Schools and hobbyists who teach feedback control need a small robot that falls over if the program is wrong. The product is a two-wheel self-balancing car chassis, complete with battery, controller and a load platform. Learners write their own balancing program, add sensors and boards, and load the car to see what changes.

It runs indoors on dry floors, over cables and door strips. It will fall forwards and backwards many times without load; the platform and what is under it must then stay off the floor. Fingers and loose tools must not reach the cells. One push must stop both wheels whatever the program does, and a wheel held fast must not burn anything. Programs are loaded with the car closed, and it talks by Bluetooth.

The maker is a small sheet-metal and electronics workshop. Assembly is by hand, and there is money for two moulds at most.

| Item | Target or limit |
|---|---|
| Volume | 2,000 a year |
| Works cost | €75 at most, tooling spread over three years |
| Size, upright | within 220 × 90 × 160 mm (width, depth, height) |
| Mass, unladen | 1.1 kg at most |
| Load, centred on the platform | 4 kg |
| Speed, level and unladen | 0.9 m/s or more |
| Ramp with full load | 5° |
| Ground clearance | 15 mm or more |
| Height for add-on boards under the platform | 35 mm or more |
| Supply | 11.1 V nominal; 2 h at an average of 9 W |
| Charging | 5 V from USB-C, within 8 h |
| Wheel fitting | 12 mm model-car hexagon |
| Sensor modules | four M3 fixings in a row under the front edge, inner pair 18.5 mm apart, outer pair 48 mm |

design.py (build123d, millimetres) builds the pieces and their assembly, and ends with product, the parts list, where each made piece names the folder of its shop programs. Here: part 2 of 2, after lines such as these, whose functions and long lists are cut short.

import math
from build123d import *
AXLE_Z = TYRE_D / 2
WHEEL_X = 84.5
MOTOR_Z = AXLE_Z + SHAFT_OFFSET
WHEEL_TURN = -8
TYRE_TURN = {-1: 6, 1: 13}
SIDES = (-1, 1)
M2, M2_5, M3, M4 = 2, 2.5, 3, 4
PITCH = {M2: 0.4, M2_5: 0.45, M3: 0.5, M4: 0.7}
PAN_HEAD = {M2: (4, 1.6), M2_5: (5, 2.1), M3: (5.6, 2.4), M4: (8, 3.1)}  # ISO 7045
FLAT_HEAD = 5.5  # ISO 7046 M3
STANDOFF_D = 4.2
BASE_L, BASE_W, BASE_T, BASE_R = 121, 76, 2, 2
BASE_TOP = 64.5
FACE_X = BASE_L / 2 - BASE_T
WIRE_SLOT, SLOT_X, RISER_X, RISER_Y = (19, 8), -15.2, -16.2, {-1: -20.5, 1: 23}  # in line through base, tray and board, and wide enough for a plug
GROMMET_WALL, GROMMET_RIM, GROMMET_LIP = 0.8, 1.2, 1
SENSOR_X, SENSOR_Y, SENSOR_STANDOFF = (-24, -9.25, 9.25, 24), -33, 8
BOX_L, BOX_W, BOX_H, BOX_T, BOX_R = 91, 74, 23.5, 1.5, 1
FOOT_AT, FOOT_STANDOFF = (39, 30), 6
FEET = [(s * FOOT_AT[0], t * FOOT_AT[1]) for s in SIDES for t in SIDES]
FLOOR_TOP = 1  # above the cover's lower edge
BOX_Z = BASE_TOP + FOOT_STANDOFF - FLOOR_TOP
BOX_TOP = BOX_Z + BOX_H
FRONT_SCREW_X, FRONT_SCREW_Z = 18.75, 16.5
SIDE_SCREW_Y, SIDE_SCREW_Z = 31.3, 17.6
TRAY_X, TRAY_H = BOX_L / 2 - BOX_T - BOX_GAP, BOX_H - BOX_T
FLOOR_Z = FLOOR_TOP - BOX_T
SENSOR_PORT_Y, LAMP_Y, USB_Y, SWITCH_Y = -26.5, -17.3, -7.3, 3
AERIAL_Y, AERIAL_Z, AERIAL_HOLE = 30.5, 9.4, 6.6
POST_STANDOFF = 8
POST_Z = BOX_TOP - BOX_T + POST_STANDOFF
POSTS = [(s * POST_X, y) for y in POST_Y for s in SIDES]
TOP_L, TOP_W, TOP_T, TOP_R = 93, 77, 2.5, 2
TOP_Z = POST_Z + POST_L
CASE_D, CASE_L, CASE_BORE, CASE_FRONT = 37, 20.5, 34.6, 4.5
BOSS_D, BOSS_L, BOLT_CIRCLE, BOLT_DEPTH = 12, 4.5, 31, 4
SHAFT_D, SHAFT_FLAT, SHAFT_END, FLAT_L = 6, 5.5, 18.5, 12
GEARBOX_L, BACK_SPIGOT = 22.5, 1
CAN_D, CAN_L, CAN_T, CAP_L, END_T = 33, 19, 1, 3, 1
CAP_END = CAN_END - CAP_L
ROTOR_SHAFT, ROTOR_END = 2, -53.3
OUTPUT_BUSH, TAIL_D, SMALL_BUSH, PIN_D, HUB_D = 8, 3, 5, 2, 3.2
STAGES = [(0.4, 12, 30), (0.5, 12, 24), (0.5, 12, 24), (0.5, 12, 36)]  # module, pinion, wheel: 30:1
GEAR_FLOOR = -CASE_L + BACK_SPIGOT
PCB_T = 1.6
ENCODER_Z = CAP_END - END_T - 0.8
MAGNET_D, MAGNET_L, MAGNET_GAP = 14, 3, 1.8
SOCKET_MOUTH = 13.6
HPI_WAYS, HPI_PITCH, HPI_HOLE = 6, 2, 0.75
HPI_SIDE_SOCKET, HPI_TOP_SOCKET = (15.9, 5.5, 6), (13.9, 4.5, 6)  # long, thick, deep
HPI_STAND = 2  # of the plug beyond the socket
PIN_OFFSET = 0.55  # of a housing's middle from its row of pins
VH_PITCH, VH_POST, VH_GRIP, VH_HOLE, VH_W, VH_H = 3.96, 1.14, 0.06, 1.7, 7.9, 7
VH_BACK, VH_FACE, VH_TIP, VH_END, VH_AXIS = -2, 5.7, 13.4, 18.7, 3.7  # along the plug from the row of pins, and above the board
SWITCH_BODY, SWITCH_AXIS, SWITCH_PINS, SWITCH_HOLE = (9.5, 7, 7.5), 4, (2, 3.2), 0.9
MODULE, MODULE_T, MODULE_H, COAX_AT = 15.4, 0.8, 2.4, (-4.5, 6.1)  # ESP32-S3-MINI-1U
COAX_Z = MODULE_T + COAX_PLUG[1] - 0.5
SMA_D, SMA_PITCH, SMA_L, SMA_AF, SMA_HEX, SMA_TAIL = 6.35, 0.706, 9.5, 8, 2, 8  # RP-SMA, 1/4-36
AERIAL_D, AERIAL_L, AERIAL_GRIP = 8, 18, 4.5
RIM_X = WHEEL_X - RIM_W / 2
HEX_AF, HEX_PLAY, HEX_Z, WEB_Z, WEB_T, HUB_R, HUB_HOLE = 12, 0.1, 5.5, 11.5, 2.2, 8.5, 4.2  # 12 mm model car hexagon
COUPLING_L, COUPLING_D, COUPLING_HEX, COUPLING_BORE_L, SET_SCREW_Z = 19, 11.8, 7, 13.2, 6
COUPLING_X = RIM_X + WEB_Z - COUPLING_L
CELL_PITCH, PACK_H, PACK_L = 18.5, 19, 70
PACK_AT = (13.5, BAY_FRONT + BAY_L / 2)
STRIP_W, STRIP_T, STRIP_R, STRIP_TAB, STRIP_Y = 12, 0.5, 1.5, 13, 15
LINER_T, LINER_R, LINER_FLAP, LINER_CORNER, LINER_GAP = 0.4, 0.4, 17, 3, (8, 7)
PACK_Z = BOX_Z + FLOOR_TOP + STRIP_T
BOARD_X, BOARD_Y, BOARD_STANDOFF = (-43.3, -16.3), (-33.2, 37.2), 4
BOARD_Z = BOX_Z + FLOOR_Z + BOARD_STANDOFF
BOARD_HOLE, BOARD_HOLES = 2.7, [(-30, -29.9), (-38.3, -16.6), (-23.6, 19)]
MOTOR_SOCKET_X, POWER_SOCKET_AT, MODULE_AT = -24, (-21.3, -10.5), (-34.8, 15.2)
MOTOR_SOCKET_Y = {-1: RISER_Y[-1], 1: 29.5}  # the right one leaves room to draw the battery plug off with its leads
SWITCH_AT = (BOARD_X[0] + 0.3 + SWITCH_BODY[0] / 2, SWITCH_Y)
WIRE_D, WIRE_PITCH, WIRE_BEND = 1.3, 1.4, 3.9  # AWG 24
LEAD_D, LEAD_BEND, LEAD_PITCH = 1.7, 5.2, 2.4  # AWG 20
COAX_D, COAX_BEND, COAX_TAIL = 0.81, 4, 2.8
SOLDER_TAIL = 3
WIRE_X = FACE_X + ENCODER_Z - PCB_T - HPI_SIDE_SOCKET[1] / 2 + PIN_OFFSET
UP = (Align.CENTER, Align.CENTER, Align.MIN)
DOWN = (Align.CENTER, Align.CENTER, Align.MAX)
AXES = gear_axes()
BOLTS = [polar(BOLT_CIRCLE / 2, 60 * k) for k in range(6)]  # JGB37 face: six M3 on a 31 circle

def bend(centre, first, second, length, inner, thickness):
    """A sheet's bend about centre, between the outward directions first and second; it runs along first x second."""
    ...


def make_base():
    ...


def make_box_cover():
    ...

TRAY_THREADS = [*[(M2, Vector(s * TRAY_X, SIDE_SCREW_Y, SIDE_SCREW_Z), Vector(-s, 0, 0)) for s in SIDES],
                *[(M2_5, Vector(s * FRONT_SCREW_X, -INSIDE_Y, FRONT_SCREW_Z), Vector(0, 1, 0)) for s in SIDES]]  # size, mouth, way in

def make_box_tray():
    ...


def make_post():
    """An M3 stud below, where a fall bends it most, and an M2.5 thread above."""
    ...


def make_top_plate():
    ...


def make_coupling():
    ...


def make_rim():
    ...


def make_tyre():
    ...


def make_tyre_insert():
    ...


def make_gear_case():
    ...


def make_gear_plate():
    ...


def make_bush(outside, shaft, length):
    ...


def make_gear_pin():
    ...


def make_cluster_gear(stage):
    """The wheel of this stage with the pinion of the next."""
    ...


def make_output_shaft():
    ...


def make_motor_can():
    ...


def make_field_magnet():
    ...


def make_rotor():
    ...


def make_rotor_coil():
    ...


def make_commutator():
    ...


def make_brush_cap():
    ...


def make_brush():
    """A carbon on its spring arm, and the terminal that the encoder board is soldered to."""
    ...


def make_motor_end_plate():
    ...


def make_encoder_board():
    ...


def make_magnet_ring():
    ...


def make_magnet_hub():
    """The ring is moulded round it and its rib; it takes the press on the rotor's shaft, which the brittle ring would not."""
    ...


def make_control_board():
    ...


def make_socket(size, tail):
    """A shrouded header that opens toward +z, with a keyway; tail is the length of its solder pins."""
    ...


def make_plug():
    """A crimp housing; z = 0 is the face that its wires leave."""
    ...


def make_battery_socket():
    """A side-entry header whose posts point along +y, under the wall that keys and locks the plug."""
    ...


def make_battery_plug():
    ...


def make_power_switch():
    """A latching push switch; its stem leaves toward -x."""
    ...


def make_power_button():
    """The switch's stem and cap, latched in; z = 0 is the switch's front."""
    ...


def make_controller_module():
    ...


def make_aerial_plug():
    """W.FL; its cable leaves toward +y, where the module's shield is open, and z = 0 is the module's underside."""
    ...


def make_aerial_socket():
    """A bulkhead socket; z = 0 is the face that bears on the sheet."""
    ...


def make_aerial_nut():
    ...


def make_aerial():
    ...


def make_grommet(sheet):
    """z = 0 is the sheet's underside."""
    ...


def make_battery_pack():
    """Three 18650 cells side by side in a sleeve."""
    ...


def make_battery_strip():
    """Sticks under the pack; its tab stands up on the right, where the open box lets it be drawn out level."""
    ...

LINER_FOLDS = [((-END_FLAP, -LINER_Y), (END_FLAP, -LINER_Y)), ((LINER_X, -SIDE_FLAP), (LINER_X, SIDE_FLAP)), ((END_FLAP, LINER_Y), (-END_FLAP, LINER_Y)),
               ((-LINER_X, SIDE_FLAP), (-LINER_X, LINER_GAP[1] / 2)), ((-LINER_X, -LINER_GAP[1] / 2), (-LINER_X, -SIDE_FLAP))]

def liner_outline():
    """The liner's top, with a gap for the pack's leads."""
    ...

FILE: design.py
def make_battery_liner():
    """Covers the pack's top, both terminal ends and both sides, one of which faces the board; z = 0 is the top of the pack."""
    with BuildPart() as liner:
        extrude(liner_outline(), amount=LINER_T, dir=(0, 0, 1))
        for a, b in LINER_FOLDS:
            start, run = Vector(*a, -LINER_R), Vector(b) - Vector(a)
            out = run.normalized().cross(Vector(0, 0, 1))
            add(bend(start, (0, 0, 1), out, run.length, LINER_R, LINER_T))
            with Locations(Plane(start + out * LINER_R, x_dir=run, z_dir=(0, 0, 1))):
                Box(run.length, LINER_T, LINER_FLAP, align=(Align.MIN, Align.MAX, Align.MAX))
    return liner.part


# ---- Standard fasteners


def make_standoff(thread, length):
    with BuildPart() as standoff:
        Cylinder(STANDOFF_D / 2, length, align=UP)
        Hole(thread / 2)
    return standoff.part


def make_pan_screw(d, length):
    head, height = PAN_HEAD[d]
    with BuildPart() as screw:
        Cylinder(head / 2, height, align=UP)
        fillet(screw.edges().group_by(Axis.Z)[-1], 0.55 * height)
        Cylinder(d / 2, length, align=DOWN)
        chamfer(screw.edges().group_by(Axis.Z)[0], 0.12 * d)
        for plane in (Plane.XZ, Plane.YZ):
            with BuildSketch(plane):
                Polygon((-0.15 * d, 0.3 * height), (0.15 * d, 0.3 * height), (0.5 * d, height), (-0.5 * d, height), align=None)
            extrude(amount=0.11 * d, both=True, mode=Mode.SUBTRACT)
    return screw.part


def make_flat_screw(length):
    """ISO 7046 M3; z = 0 is the top of its head."""
    with BuildPart() as screw:
        Cone(M3 / 2, FLAT_HEAD / 2, (FLAT_HEAD - M3) / 2, align=DOWN)
        Cylinder(M3 / 2, length, align=DOWN)
        chamfer(screw.edges().group_by(Axis.Z)[0], 0.36)
        for plane in (Plane.XZ, Plane.YZ):
            with BuildSketch(plane):
                Polygon((-0.4, -1.8), (0.4, -1.8), (1.6, 0), (-1.6, 0), align=None)
            extrude(amount=0.33, both=True, mode=Mode.SUBTRACT)
    return screw.part


def make_cap_screw(length):
    """ISO 4762 M2.5."""
    with BuildPart() as screw:
        Cylinder(2.25, M2_5, align=UP)
        chamfer(screw.edges().group_by(Axis.Z)[-1], 0.2)
        Cylinder(M2_5 / 2, length, align=DOWN)
        chamfer(screw.edges().group_by(Axis.Z)[0], 0.3)
        with BuildSketch(Plane.XY.offset(M2_5)):
            RegularPolygon(1, 6, major_radius=False)
        extrude(amount=-1.4, mode=Mode.SUBTRACT)
    return screw.part


def make_set_screw():
    """ISO 4026 M3 x 4."""
    with BuildPart() as screw:
        Cylinder(M3 / 2, 4, align=DOWN)
        chamfer(screw.edges().group_by(Axis.Z)[0], 0.36)
        with BuildSketch():
            RegularPolygon(0.75, 6, major_radius=False)
        extrude(amount=-1.5, mode=Mode.SUBTRACT)
    return screw.part


# ---- Places


def facing(at, z_dir, x_dir=None):
    return Location(Plane(at, x_dir=x_dir, z_dir=z_dir))


MOTOR = {s: facing((s * FACE_X, 0, MOTOR_Z), (s, 0, 0), (0, s, 0)) for s in SIDES}
ENCODER = {s: MOTOR[s] * Pos(0, 0, ENCODER_Z) * Rot(180, 0, 0) for s in SIDES}
ENCODER_SOCKET = facing((SOCKET_MOUTH - HPI_SIDE_SOCKET[2], 0, PCB_T + HPI_SIDE_SOCKET[1] / 2 - PIN_OFFSET), (1, 0, 0), (0, 0, 1))
BOARD_TOP = BOARD_Z + PCB_T
MOTOR_SOCKET = {s: facing((MOTOR_SOCKET_X, MOTOR_SOCKET_Y[s], BOARD_TOP), (0, 0, 1), (s, 0, 0)) for s in SIDES}
AERIAL_SOCKET = facing((BOX_T - TRAY_X, AERIAL_Y, BOX_Z + AERIAL_Z), (-1, 0, 0), (0, 1, 0))
AERIAL_PLUG = Vector(*MODULE_AT, BOARD_TOP) + Vector(COAX_AT)


def on_axle(side, x):
    return facing((side * x, 0, AXLE_Z), (side, 0, 0), (0, side, 0)) * Rot(0, 0, WHEEL_TURN)


def wire(d, finish, *way):
    return {"d": d, "finish": finish, "through": [["frame", list(at), list(to)] for at, to in way]}


def motor_wire(s, k):
    """Wire k of a motor's ribbon: out of the encoder's plug, across under the deck, straight up through base and tray, and over into the board's plug."""
    row, r, up = k - (HPI_WAYS - 1) / 2, WIRE_BEND, (0, 0, 1)
    x, z, mouth = s * WIRE_X, MOTOR_Z - row * HPI_PITCH, SOCKET_MOUTH + HPI_STAND
    y, level = s * (mouth + 0.6 + r + k * WIRE_PITCH), BASE_TOP - BASE_T - GROMMET_LIP - r - 1
    riser, pin, top = (RISER_Y[s] + MOTOR_SOCKET_Y[s]) / 2 + s * row * WIRE_PITCH, MOTOR_SOCKET_Y[s] + s * row * HPI_PITCH, BOARD_TOP + HPI_TOP_SOCKET[2] + HPI_STAND
    across = [((x, y, level - r), up), ((x - r, y, level), (-1, 0, 0)), ((RISER_X + r, riser, level), (-1, 0, 0))] if s > 0 else []
    return wire(WIRE_D, "black plastic", ((x, s * mouth, z), (0, s, 0)), ((x, y - s * r, z), (0, s, 0)), ((x, y, z + r), up), *across,
                ((RISER_X, riser, level + r), up), ((RISER_X, riser, BOARD_TOP), up),
                ((RISER_X, pin, top + 1), up), (((RISER_X + MOTOR_SOCKET_X) / 2, pin, top + 1 + r), (-1, 0, 0)), ((MOTOR_SOCKET_X, pin, top + 1), (0, 0, -1)),
                ((MOTOR_SOCKET_X, pin, top), (0, 0, -1)))


def battery_lead(s):
    """The pack's plus (1) or minus lead, in a loop over its plug that lets this be pulled."""
    r, x, end, low = LEAD_BEND, POWER_SOCKET_AT[0] + s * VH_PITCH / 2, POWER_SOCKET_AT[1] + VH_END, BOARD_TOP + VH_AXIS
    y, z = PACK_AT[1] + s * LEAD_PITCH / 2, low + 2 * r
    shoulder = PACK_AT[0] - CELL_PITCH - math.sqrt((PACK_H / 2) ** 2 - (z - PACK_Z - PACK_H / 2) ** 2)
    return wire(LEAD_D, "red plastic" if s > 0 else "black plastic", ((shoulder, y, z), (-1, 0, 0)), ((x + r, y, z), (-1, 0, 0)), ((x, y + r, z), (0, 1, 0)),
                ((x, end + 1, z), (0, 1, 0)), ((x, end + 1 + r, low + r), (0, 0, -1)), ((x, end + 1, low), (0, -1, 0)), ((x, end, low), (0, -1, 0)))


def aerial_lead():
    """From the module's plug to the socket in the tray's tab, in a loop that stands up."""
    start, end, r = AERIAL_PLUG + Vector(0, COAX_TAIL, COAX_Z), AERIAL_SOCKET.position + Vector(SMA_TAIL, 0, 0), COAX_BEND
    rise, fall = Vector(start.X, start.Y + r, end.Z + r), end + Vector(r + 0.5, 0, r)
    span = fall - rise
    return wire(COAX_D, "black plastic", (start, (0, 1, 0)), (start + Vector(0, r, r), (0, 0, 1)), (rise, (0, 0, 1)),
                (rise + span / 2 + Vector(0, 0, span.length / 2), span.normalized()), (fall, (0, 0, -1)), (end, (-1, 0, 0)))


if __name__ == "__main__":
    rim, tyre, insert, coupling, post = make_rim(), make_tyre(), make_tyre_insert(), make_coupling(), make_post()
    case, gear_plate, gear_pin, shaft = make_gear_case(), make_gear_plate(), make_gear_pin(), make_output_shaft()
    clusters = [make_cluster_gear(stage) for stage in range(3)]
    output_bush, tail_bush = make_bush(OUTPUT_BUSH, SHAFT_D, CASE_FRONT + BOSS_L), make_bush(SMALL_BUSH, TAIL_D, GEARBOX_L + GEAR_FLOOR)
    rotor_bush = make_bush(SMALL_BUSH, ROTOR_SHAFT, 3.5)
    can, field, rotor, coil, commutator = make_motor_can(), make_field_magnet(), make_rotor(), make_rotor_coil(), make_commutator()
    cap, brush, end_plate, encoder, ring = make_brush_cap(), make_brush(), make_motor_end_plate(), make_encoder_board(), make_magnet_ring()
    side_socket, top_socket, plug, hub = make_socket(HPI_SIDE_SOCKET, 0), make_socket(HPI_TOP_SOCKET, SOLDER_TAIL), make_plug(), make_magnet_hub()
    sensor_standoff, foot = make_standoff(M3, SENSOR_STANDOFF), make_standoff(M2_5, FOOT_STANDOFF)
    post_standoff, board_standoff = make_standoff(M3, POST_STANDOFF), make_standoff(M2_5, BOARD_STANDOFF)
    motor_screw, pan_screw, wheel_screw = make_flat_screw(5), make_pan_screw(M2_5, 5), make_pan_screw(M4, 8)
    side_screw, front_screw, top_screw, set_screw = make_pan_screw(M2, 3), make_cap_screw(3), make_cap_screw(6), make_set_screw()
    deck_grommet, tray_grommet, strip = make_grommet(BASE_T), make_grommet(BOX_T), make_battery_strip()
    under = (0, 0, -1)

    assembly = Compound(children=[
        make_base(),  # Base-1
        *[facing((x, SENSOR_Y, BASE_TOP), under) * sensor_standoff for x in SENSOR_X],  # Sensor standoff
        *[Pos(SLOT_X, RISER_Y[s], BASE_TOP - BASE_T) * deck_grommet for s in SIDES],  # Deck grommet
        Pos(0, 0, BOX_Z) * make_box_tray(),  # Box tray-1
        *[Pos(SLOT_X, RISER_Y[s], BOX_Z + FLOOR_Z) * tray_grommet for s in SIDES],  # Tray grommet
        Pos(0, 0, BOX_Z) * make_box_cover(),  # Box cover-1
        *[facing((x, y, BOX_Z + FLOOR_TOP), under) * foot for x, y in FEET],  # Box standoff
        *[facing((x, y, BASE_TOP - BASE_T), under) * pan_screw for x, y in FEET],  # Box screw
        *[facing((s * FRONT_SCREW_X, -BOX_W / 2, BOX_Z + FRONT_SCREW_Z), (0, -1, 0)) * front_screw for s in SIDES],  # Front screw
        *[facing((s * BOX_L / 2, SIDE_SCREW_Y, BOX_Z + SIDE_SCREW_Z), (s, 0, 0)) * side_screw for s in SIDES],  # Side screw
        *[Pos(x, y, BOX_TOP - BOX_T) * post_standoff for x, y in POSTS],  # Post standoff
        *[Pos(x, y, POST_Z) * post for x, y in POSTS],  # Post
        Pos(0, 0, TOP_Z) * make_top_plate(),  # Top plate-1
        *[Pos(x, y, TOP_Z + TOP_T) * top_screw for x, y in (POSTS[0], POSTS[3])],  # Top screw
        *[MOTOR[s] * case for s in SIDES],  # Gear case
        *[MOTOR[s] * gear_plate for s in SIDES],  # Gear plate
        *[MOTOR[s] * Pos(at.X, at.Y, GEAR_FLOOR - 2) * gear_pin for s in SIDES for at in AXES[1:-1]],  # Gear pin
        *[MOTOR[s] * Pos(AXES[1]) * clusters[0] for s in SIDES],  # First gear
        *[MOTOR[s] * Pos(AXES[2]) * clusters[1] for s in SIDES],  # Second gear
        *[MOTOR[s] * Pos(AXES[3]) * clusters[2] for s in SIDES],  # Third gear
        *[on_axle(s, FACE_X) * shaft for s in SIDES],  # Output shaft
        *[on_axle(s, FACE_X - CASE_FRONT) * output_bush for s in SIDES],  # Output bush
        *[on_axle(s, FACE_X - GEARBOX_L) * tail_bush for s in SIDES],  # Tail bush
        *[MOTOR[s] * can for s in SIDES],  # Motor can
        *[MOTOR[s] * Rot(0, 0, a) * field for s in SIDES for a in (25, 205)],  # Field magnet
        *[MOTOR[s] * rotor for s in SIDES],  # Motor rotor
        *[MOTOR[s] * Rot(0, 0, a) * coil for s in SIDES for a in (0, 120, 240)],  # Rotor coil
        *[MOTOR[s] * commutator for s in SIDES],  # Commutator
        *[MOTOR[s] * Pos(0, 0, z) * rotor_bush for s in SIDES for z in (-GEARBOX_L - CAN_T, CAP_END - END_T - 1.5)],  # Rotor bush
        *[MOTOR[s] * cap for s in SIDES],  # Brush cap
        *[MOTOR[s] * Rot(0, 0, a) * brush for s in SIDES for a in (0, 180)],  # Motor brush
        *[MOTOR[s] * end_plate for s in SIDES],  # Motor end plate
        *[MOTOR[s] * Pos(p.X, p.Y, BASE_T) * motor_screw for s in SIDES for p in BOLTS],  # Motor screw
        *[ENCODER[s] * encoder for s in SIDES],  # Encoder board
        *[ENCODER[s] * Pos(0, 0, PCB_T + MAGNET_GAP) * ring for s in SIDES],  # Encoder magnet
        *[ENCODER[s] * Pos(0, 0, PCB_T + MAGNET_GAP) * hub for s in SIDES],  # Magnet hub
        *[ENCODER[s] * ENCODER_SOCKET * side_socket for s in SIDES],  # Encoder socket
        *[ENCODER[s] * ENCODER_SOCKET * Pos(0, 0, HPI_SIDE_SOCKET[2] + HPI_STAND) * plug for s in SIDES],  # Encoder plug
        *[on_axle(s, COUPLING_X) * coupling for s in SIDES],  # Coupling
        *[on_axle(s, COUPLING_X) * facing((0, SHAFT_FLAT - SHAFT_D / 2 + 4, SET_SCREW_Z), (0, 1, 0)) * set_screw for s in SIDES],  # Set screw
        *[on_axle(s, RIM_X) * rim for s in SIDES],  # Rim
        *[on_axle(s, WHEEL_X) * Rot(0, 0, TYRE_TURN[s]) * tyre for s in SIDES],  # Tyre
        *[on_axle(s, WHEEL_X) * insert for s in SIDES],  # Tyre insert
        *[on_axle(s, RIM_X + WEB_Z + WEB_T) * wheel_screw for s in SIDES],  # Wheel screw
        *[Pos(PACK_AT[0], PACK_AT[1] + s * STRIP_Y, BOX_Z + FLOOR_TOP) * strip for s in SIDES],  # Battery tape
        Pos(*PACK_AT, PACK_Z) * make_battery_pack(),  # Battery pack-1
        Pos(*PACK_AT, PACK_Z + PACK_H) * make_battery_liner(),  # Battery liner-1
        *[Pos(x, y, BOX_Z + FLOOR_Z) * board_standoff for x, y in BOARD_HOLES],  # Board standoff
        Pos(0, 0, BOARD_Z) * make_control_board(),  # Control board-1
        *[Pos(x, y, BOARD_TOP) * pan_screw for x, y in BOARD_HOLES],  # Board screw
        *[MOTOR_SOCKET[s] * top_socket for s in SIDES],  # Motor socket
        *[MOTOR_SOCKET[s] * Pos(0, 0, HPI_TOP_SOCKET[2] + HPI_STAND) * plug for s in SIDES],  # Motor plug
        Pos(*POWER_SOCKET_AT, BOARD_TOP) * make_battery_socket(),  # Battery socket-1
        Pos(*POWER_SOCKET_AT, BOARD_TOP) * make_battery_plug(),  # Battery plug-1
        Pos(*SWITCH_AT, BOARD_TOP) * make_power_switch(),  # Power switch-1
        facing((SWITCH_AT[0] - SWITCH_BODY[0] / 2, SWITCH_Y, BOARD_TOP + SWITCH_AXIS), (-1, 0, 0), (0, 1, 0)) * make_power_button(),  # Power button-1
        Pos(*MODULE_AT, BOARD_TOP) * make_controller_module(),  # Controller module-1
        Pos(AERIAL_PLUG) * make_aerial_plug(),  # Aerial plug-1
        AERIAL_SOCKET * make_aerial_socket(),  # Aerial socket-1
        AERIAL_SOCKET * Pos(0, 0, BOX_T) * make_aerial_nut(),  # Aerial nut-1
        AERIAL_SOCKET * Pos(0, 0, SMA_L - AERIAL_GRIP) * make_aerial(),  # Aerial-1
    ])

    GEARMOTOR = "JGB37-520 gearmotor 12 V 4.8 W with 30:1 spur gearbox"
    MAGNET = "encoder magnet ring 14 x 3, 11 pole pairs, on a moulded hub for a 2 mm shaft"
    SWITCH = "latching push switch DPDT 30 V 0.1 A, right angle, with red cap"
    BLACK = "#2a2b2d paint"
    NAMES = {-1: "left", 1: "right"}
    # The parts of one gearmotor: how many, material, look and grams. The screws and crimps that close it are left out
    UNIT = {"Gear case": (1, "zinc", "zinc steel", 38), "Gear plate": (1, "zinc", "zinc steel", 17), "Gear pin": (3, "steel", "steel", 0.5),
            "First gear": (1, "steel", "steel", 3), "Second gear": (1, "steel", "steel", 3), "Third gear": (1, "steel", "steel", 4), "Output shaft": (1, "steel", "steel", 14),
            "Output bush": (1, "sintered bronze", "bronze", 1.4), "Tail bush": (1, "sintered bronze", "bronze", 0.3), "Motor can": (1, "steel", "zinc steel", 20),
            "Field magnet": (2, "ferrite", "dark grey plastic", 7), "Motor rotor": (1, "steel", "steel", 15), "Rotor coil": (3, "copper", "copper", 2.5),
            "Commutator": (1, "copper", "copper", 0.7), "Rotor bush": (2, "sintered bronze", "bronze", 0.4), "Brush cap": (1, "PA6", "black plastic", 2),
            "Motor brush": (2, "phosphor bronze", "tin", 0.3), "Motor end plate": (1, "steel", "zinc steel", 6)}

    def copies(name, count):
        return [f"{name}-{k + 1}" for k in range(count)]

    def of(side, name, count=1):
        """The copies of a piece that belong to the left or the right drive."""
        return copies(name, 2 * count)[count:] if side > 0 else copies(name, count)

    def one(side, name):
        return of(side, name)[0]

    def put(what, way, travel):
        return {"put": what if isinstance(what, list) else [what], "from": list(way), "travel": travel}

    def drive_steps(s):
        return [{"group": f"{NAMES[s]} encoder", "steps": [{"put": of(s, "Encoder board")}, put(one(s, "Encoder socket"), (-s, 0, 0), 10)]},
                {"group": f"{NAMES[s]} drive", "steps": [
                    {"put": [c for name, (count, *_) in UNIT.items() for c in of(s, name, count)]}, put(f"@{NAMES[s]} encoder", (-s, 0, 0), 15),
                    put([one(s, "Encoder magnet"), one(s, "Magnet hub")], (-s, 0, 0), 10), put(one(s, "Encoder plug"), (0, s, 0), 12)]},
                {"put": [f"@{NAMES[s]} drive"], "path": [[-s * (BOSS_L + 0.5), 0, 0], [0, 0, -45]]}, put(of(s, "Motor screw", 6), (s, 0, 0), 10)]

    def wheel_steps(s):
        return [put(one(s, "Coupling"), (s, 0, 0), 20), put(one(s, "Set screw"), (0, -s * math.sin(math.radians(WHEEL_TURN)), math.cos(math.radians(WHEEL_TURN))), 8),
                {"group": f"{NAMES[s]} tyred rim", "steps": [{"put": of(s, "Rim")}, put(one(s, "Tyre insert"), (s, 0, 0), 30), put(one(s, "Tyre"), (s, 0, 0), 35)]},
                put(f"@{NAMES[s]} tyred rim", (s, 0, 0), 25), put(one(s, "Wheel screw"), (s, 0, 0), 25)]

    def ribbon_step(s):
        """The ribbon's free plug comes up through both grommets and the board's notch, and goes over into its socket."""
        lift, over = HPI_TOP_SOCKET[2] + 1, SLOT_X - MOTOR_SOCKET_X - s * PIN_OFFSET
        return {"put": of(s, "Motor plug"), "path": [[0, 0, lift], [over, RISER_Y[s] - MOTOR_SOCKET_Y[s], 0], [0, 0, BASE_TOP - BOARD_TOP - 2 * lift - 5], [0, s * 30, 0]]}

    def sma_thread(male, length):
        return [{"male": male, "d": SMA_D, "pitch": SMA_PITCH, "from": [0, 0, 0], "to": [0, 0, length]}]

    TRAIN = [("rotor", "Motor rotor"), ("first gear", "First gear"), ("second gear", "Second gear"), ("third gear", "Third gear"), ("wheel", "Output shaft")]
    RIDERS = {"rotor": {"Rotor coil": 3, "Commutator": 1, "Encoder magnet": 1, "Magnet hub": 1}, "wheel": {"Coupling": 1, "Set screw": 1, "Rim": 1, "Tyre": 1, "Tyre insert": 1, "Wheel screw": 1}}
    ON_BOARD = ["Controller module-1", "Battery socket-1", "Power switch-1", *copies("Motor socket", 2)]
    above, left = (0, 0, 1), (-1, 0, 0)

    product = {
        "name": "Two-wheel self-balancing robot car chassis",
        "yearly": 2000,
        "pieces": {
            "Base": {"folder": "base", "material": "aluminium 5052-H32", "finish": BLACK},
            "Box tray": {"folder": "box_tray", "material": "steel DC01", "finish": BLACK,
                         "threads": [{"male": False, "d": size, "pitch": PITCH[size], "from": list(mouth), "to": list(mouth + way * BOX_T)} for size, mouth, way in TRAY_THREADS]},
            "Box cover": {"folder": "box_cover", "material": "steel DC01", "finish": BLACK},
            "Post": {"folder": "post", "material": "brass C360", "finish": "brass"},
            "Top plate": {"folder": "top_plate", "material": "acrylic", "finish": "black plastic"},
            "Coupling": {"folder": "coupling", "material": "brass C360", "finish": "brass"},
            "Rim": {"folder": "rim", "material": "ABS", "finish": "#2fb9ea paint"},  # vacuum-metallised under a tinted lacquer
            "Tyre": {"folder": "tyre", "material": "rubber NR", "finish": "black rubber"},
            "Tyre insert": {"folder": "tyre_insert", "material": "foam", "finish": "dark grey plastic"},
            "Battery liner": {"folder": "battery_liner", "material": "card", "finish": "#4f7f66 plastic"},  # self-adhesive fish paper
            "Encoder board": {"folder": "encoder_board", "material": "FR4", "finish": "#17407a plastic"},
            "Control board": {"folder": "control_board", "material": "FR4", "finish": "#17407a plastic"},
            **{name: {"bought": GEARMOTOR, "material": material, "finish": finish, "grams": grams} for name, (_, material, finish, grams) in UNIT.items()},
            "Encoder magnet": {"bought": MAGNET, "material": "ferrite", "finish": "black plastic", "grams": 1.4},  # the ferrite is bonded in nylon
            "Magnet hub": {"bought": MAGNET, "material": "acetal (POM)", "finish": "black plastic", "grams": 0.15},
            "Battery pack": {"bought": "3S 18650 lithium battery pack 11.1 V 2.2 Ah with protection and balancing board and its own thermistor, 6 A, VH lead", "finish": "#2a6fd0 plastic", "grams": 150},
            "Battery tape": {"bought": "stretch-release adhesive strip 12 x 60 with pull tab", "material": "foam", "finish": "white plastic", "grams": 0.2},
            "Encoder socket": {"bought": "TE HPI 2.0 socket 1775469-6, 3 A", "finish": "white plastic", "grams": 0.6},
            "Motor socket": {"bought": "TE HPI 2.0 socket 440054-6, 3 A", "finish": "white plastic", "grams": 0.4},
            "Encoder plug": {"bought": "TE HPI 2.0 plug 440129-6, 3 A", "finish": "white plastic", "grams": 0.4},
            "Motor plug": {"bought": "TE HPI 2.0 plug 440129-6, 3 A", "finish": "white plastic", "grams": 0.4},
            "Battery socket": {"bought": "JST S2P-VH socket, 10 A", "finish": "white plastic", "grams": 1},
            "Battery plug": {"bought": "JST VHR-2N plug, 10 A", "finish": "white plastic", "grams": 0.9},
            "Power switch": {"bought": SWITCH, "finish": "dark grey plastic", "grams": 1},
            "Power button": {"bought": SWITCH, "finish": "#c0281e plastic", "grams": 0.4},
            "Controller module": {"bought": "ESP32-S3-MINI-1U module with W.FL socket for an outside aerial", "finish": "tin", "grams": 1.3},
            "Aerial plug": {"bought": "W.FL (MHF III) plug on 0.81 coaxial lead", "material": "brass", "finish": "brass"},
            "Aerial socket": {"bought": "RP-SMA bulkhead socket on 0.81 coaxial lead", "material": "brass", "finish": "brass", "grams": 2.5, "threads": sma_thread(True, SMA_L)},
            "Aerial nut": {"bought": "SMA panel nut 1/4-36, serrated", "material": "brass", "finish": "brass", "threads": sma_thread(False, SMA_HEX)},
            "Aerial": {"bought": "2.4 GHz stub antenna 8 x 18, RP-SMA", "finish": "black plastic", "grams": 3, "threads": sma_thread(False, AERIAL_GRIP)},
            "Deck grommet": {"bought": "oval grommet for a 19 x 8 slot in 2 mm sheet", "material": "rubber EPDM", "finish": "black rubber"},
            "Tray grommet": {"bought": "oval grommet for a 19 x 8 slot in 1.5 mm sheet", "material": "rubber EPDM", "finish": "black rubber"},
            "Sensor standoff": {"bought": f"STANDOFF M3x{SENSOR_STANDOFF}", "finish": "blackened steel"},
            "Box standoff": {"bought": f"STANDOFF M2.5x{FOOT_STANDOFF}", "finish": "blackened steel"},
            "Post standoff": {"bought": f"STANDOFF M3x{POST_STANDOFF}", "finish": "blackened steel"},  # the posts go in with thread lock
            "Board standoff": {"bought": f"STANDOFF M2.5x{BOARD_STANDOFF}", "finish": "blackened steel"},
            "Motor screw": {"bought": "countersunk cross-recess screw M3 x 5 to ISO 7046, thread lock", "material": "steel", "finish": "nickel",
                            "threads": [{"male": True, "d": M3, "pitch": PITCH[M3], "from": [0, 0, (M3 - FLAT_HEAD) / 2], "to": [0, 0, -5]}]},
            "Box screw": {"bought": "ISO7045 M2.5x5, nylon patch", "finish": "nickel"},  # 0.35 N m: 97 MPa under a standoff, on a seat masked from the powder
            "Wheel screw": {"bought": "ISO7045 M4x8, nylon patch", "finish": "nickel"},
            "Side screw": {"bought": "ISO7045 M2x3, nylon patch", "finish": "nickel"},
            "Board screw": {"bought": "ISO7045 M2.5x5, nylon patch", "finish": "nickel"},
            "Front screw": {"bought": "ISO4762 M2.5x3, nylon patch", "finish": "blackened steel"},  # 0.2 N m, half of what strips the tray's thread; its tip ends flush with the wall
            "Top screw": {"bought": "ISO4762 M2.5x6", "finish": "blackened steel"},
            "Set screw": {"bought": "ISO4026 M3x4, thread lock", "finish": "blackened steel"},
        },
        "bodies": {"frame": ["Base-1"],
                   **{f"{NAMES[s]} {body}": of(s, piece) + [c for name, count in RIDERS.get(body, {}).items() for c in of(s, name, count)] for s in SIDES for body, piece in TRAIN}},
        # Standoffs are self-clinching: the sheet flows into a groove under their head, which is drawn plain
        "joins": [*[[c, "Base-1", "press"] for c in copies("Sensor standoff", 4)],
                  *[[c, "Box tray-1", "press"] for c in copies("Box standoff", 4) + copies("Board standoff", 3)],
                  *[[c, "Box cover-1", "press"] for c in copies("Post standoff", 4)],
                  *[[one(s, "Tyre"), one(s, "Rim"), "press"] for s in SIDES],  # the beads are stretched over the lips and wedged in their grooves
                  *[[one(s, "Magnet hub"), one(s, "Motor rotor"), "press"] for s in SIDES],
                  *[[one(s, "Encoder board"), c, "solder"] for s in SIDES for c in of(s, "Motor brush", 2) + of(s, "Encoder socket")],
                  *[[c, "Control board-1", "solder"] for c in ON_BOARD],
                  # The plugs are held by their contacts and a friction latch, and are pulled by hand
                  *[[f"{kind} plug-{k + 1}", f"{kind} socket-{k + 1}", "press"] for kind, count in (("Encoder", 2), ("Motor", 2), ("Battery", 1)) for k in range(count)],
                  ["Aerial plug-1", "Controller module-1", "press"],
                  # Tapes and liner carry their own adhesive; a pull on its tab stretches a tape out from under the pack
                  *[[c, to, "glue"] for c in copies("Battery tape", 2) for to in ("Box tray-1", "Battery pack-1")], ["Battery liner-1", "Battery pack-1", "glue"]],
        "joints": [{"name": f"{NAMES[s]} {body}", "type": "hinge", "on": "frame", "moves": f"{NAMES[s]} {body}", "at": [s * (FACE_X - CASE_FRONT), s * at.X, MOTOR_Z + at.Y], "axis": [1, 0, 0]}
                   for s in SIDES for (body, _), at in list(zip(TRAIN, AXES))[::-1]],
        "couples": [{"follows": f"{NAMES[s]} {TRAIN[k][0]}", "drive": f"{NAMES[s]} {TRAIN[k + 1][0]}", "ratio": -STAGES[k][2] / STAGES[k][1],
                     "between": [one(s, TRAIN[k][1]), one(s, TRAIN[k + 1][1])]} for s in SIDES for k in (3, 2, 1, 0)],
        # The gearmotor's figures at 12 V; from the pack and through its bridge it gives about a tenth less
        "drives": [{"joint": f"{NAMES[s]} wheel", "by": [one(s, "Motor can"), one(s, "Motor rotor")], "rated": 0.1, "peak": 0.47, "speed": 1980, "brake": False} for s in SIDES],
        "tools": [{"on": "Top plate-1", "at": [0, 0, TOP_Z + TOP_T], "payload_kg": 4}],
        "carries": [{"on": ["Top plate-1"], "newtons": 40}],
        "balances": True,
        "rolls": {"along": [0, -1, 0], "wheels": [[f"{NAMES[s]} wheel", one(s, "Tyre")] for s in SIDES]},
        # 11.1 V (12.6 V full), 0.7 A rated and 5.4 A stalled: pack, AWG 20 leads, VH plug of 10 A, 7 A fuse, a MOSFET that the power button turns on, two DRV8874 bridges.
        # 3.3 V, 0.4 A at most: AP63203 step-down converter of 2 A, for the ESP32-S3 module, the LSM6DSM tilt sensor, both encoders, the green lamp and the sensor port.
        # 5 V, 1.1 A from the USB-C port: IP2326 charger, 12.6 V and 0.4 A into the pack through the fuse, with a thermistor beside the cells and a red lamp. Nothing flows back to the port.
        # Each motor: its bridge, which holds 2.7 A and reports the current to the module, a resettable fuse of 1.1 A that ends a stall within seconds,
        # wires 1 and 6 of its ribbon (AWG 24, contacts of 3 A), the encoder board, the brush terminals. Each encoder: wires 2 to 5, to a pulse counter of the module.
        # Bluetooth: the module's W.FL socket, a coaxial lead, and the aerial outside the box. Programs are loaded and debugged through the USB-C port, with the box shut.
        # Sensor port, for what is put on the sensor standoffs, the posts or the top plate: 11.1 V through a resettable fuse of 0.75 A, 3.3 V, and five lines for I2C, serial or pulses.
        # There is no brake. The red power button stands 10 out of the left flank and is the stop button too: a push cuts both drives without the program.
        "cables": [motor_wire(s, k) for s in SIDES for k in range(HPI_WAYS)] + [battery_lead(s) for s in SIDES] + [aerial_lead()],
        "order": [
            {"put": ["Base-1"]}, put(copies("Sensor standoff", 4), above, 12), put(copies("Deck grommet", 2), above, 8), *drive_steps(-1), *drive_steps(1),
            {"group": "controller", "steps": [{"put": ["Control board-1"]}, put(ON_BOARD + ["Power button-1"], above, 10)]},
            {"group": "tray", "steps": [{"put": ["Box tray-1"]}, put(copies("Box standoff", 4), above, 30), put(copies("Board standoff", 3), under, 10),
                                        put(copies("Tray grommet", 2), above, 8), put("Aerial socket-1", (1, 0, 0), 15), put("Aerial nut-1", left, 12)]},
            put("@tray", above, 20), put(copies("Box screw", 4), under, 45),
            put("@controller", above, 30), put(copies("Board screw", 3), above, 25), put("Aerial plug-1", above, 20), ribbon_step(-1), ribbon_step(1),
            put(copies("Battery tape", 2), above, 30), put("Battery pack-1", above, 30), put("Battery liner-1", above, 25),
            {"put": ["Battery plug-1"], "path": [[0, VH_TIP - VH_FACE + 0.1, 0], [0, 0, 20]]},
            {"group": "cover", "steps": [{"put": ["Box cover-1"]}, put(copies("Post standoff", 4), under, 35)]},
            put("@cover", above, 30), put(copies("Front screw", 2), (0, -1, 0), 10), *[put(one(s, "Side screw"), (s, 0, 0), 10) for s in SIDES], put("Aerial-1", left, 10),
            put(copies("Post", 4), above, 12), put("Top plate-1", above, 10), put(copies("Top screw", 2), above, 12), *wheel_steps(-1), *wheel_steps(1)],
        "show": [{"move": {"roll": -12}, "seconds": 0.4}, {"move": {"roll": 230}, "seconds": 1.8}, {"move": {"roll": -120}, "seconds": 2.2},
                 {"move": {"roll": 15}, "seconds": 1.2}, {"move": {"roll": 0}, "seconds": 0.4}],
        "spec": {"size": [195.5, 88, 140.5], "grams": 950, "volts": 11.1, "watts": 9, "run_hours": 2},
    }
    product["pieces"]["Gear case"]["threads"] = [{"male": False, "d": M3, "pitch": PITCH[M3], "from": [p.X, p.Y, 0], "to": [p.X, p.Y, -BOLT_DEPTH]} for p in BOLTS]
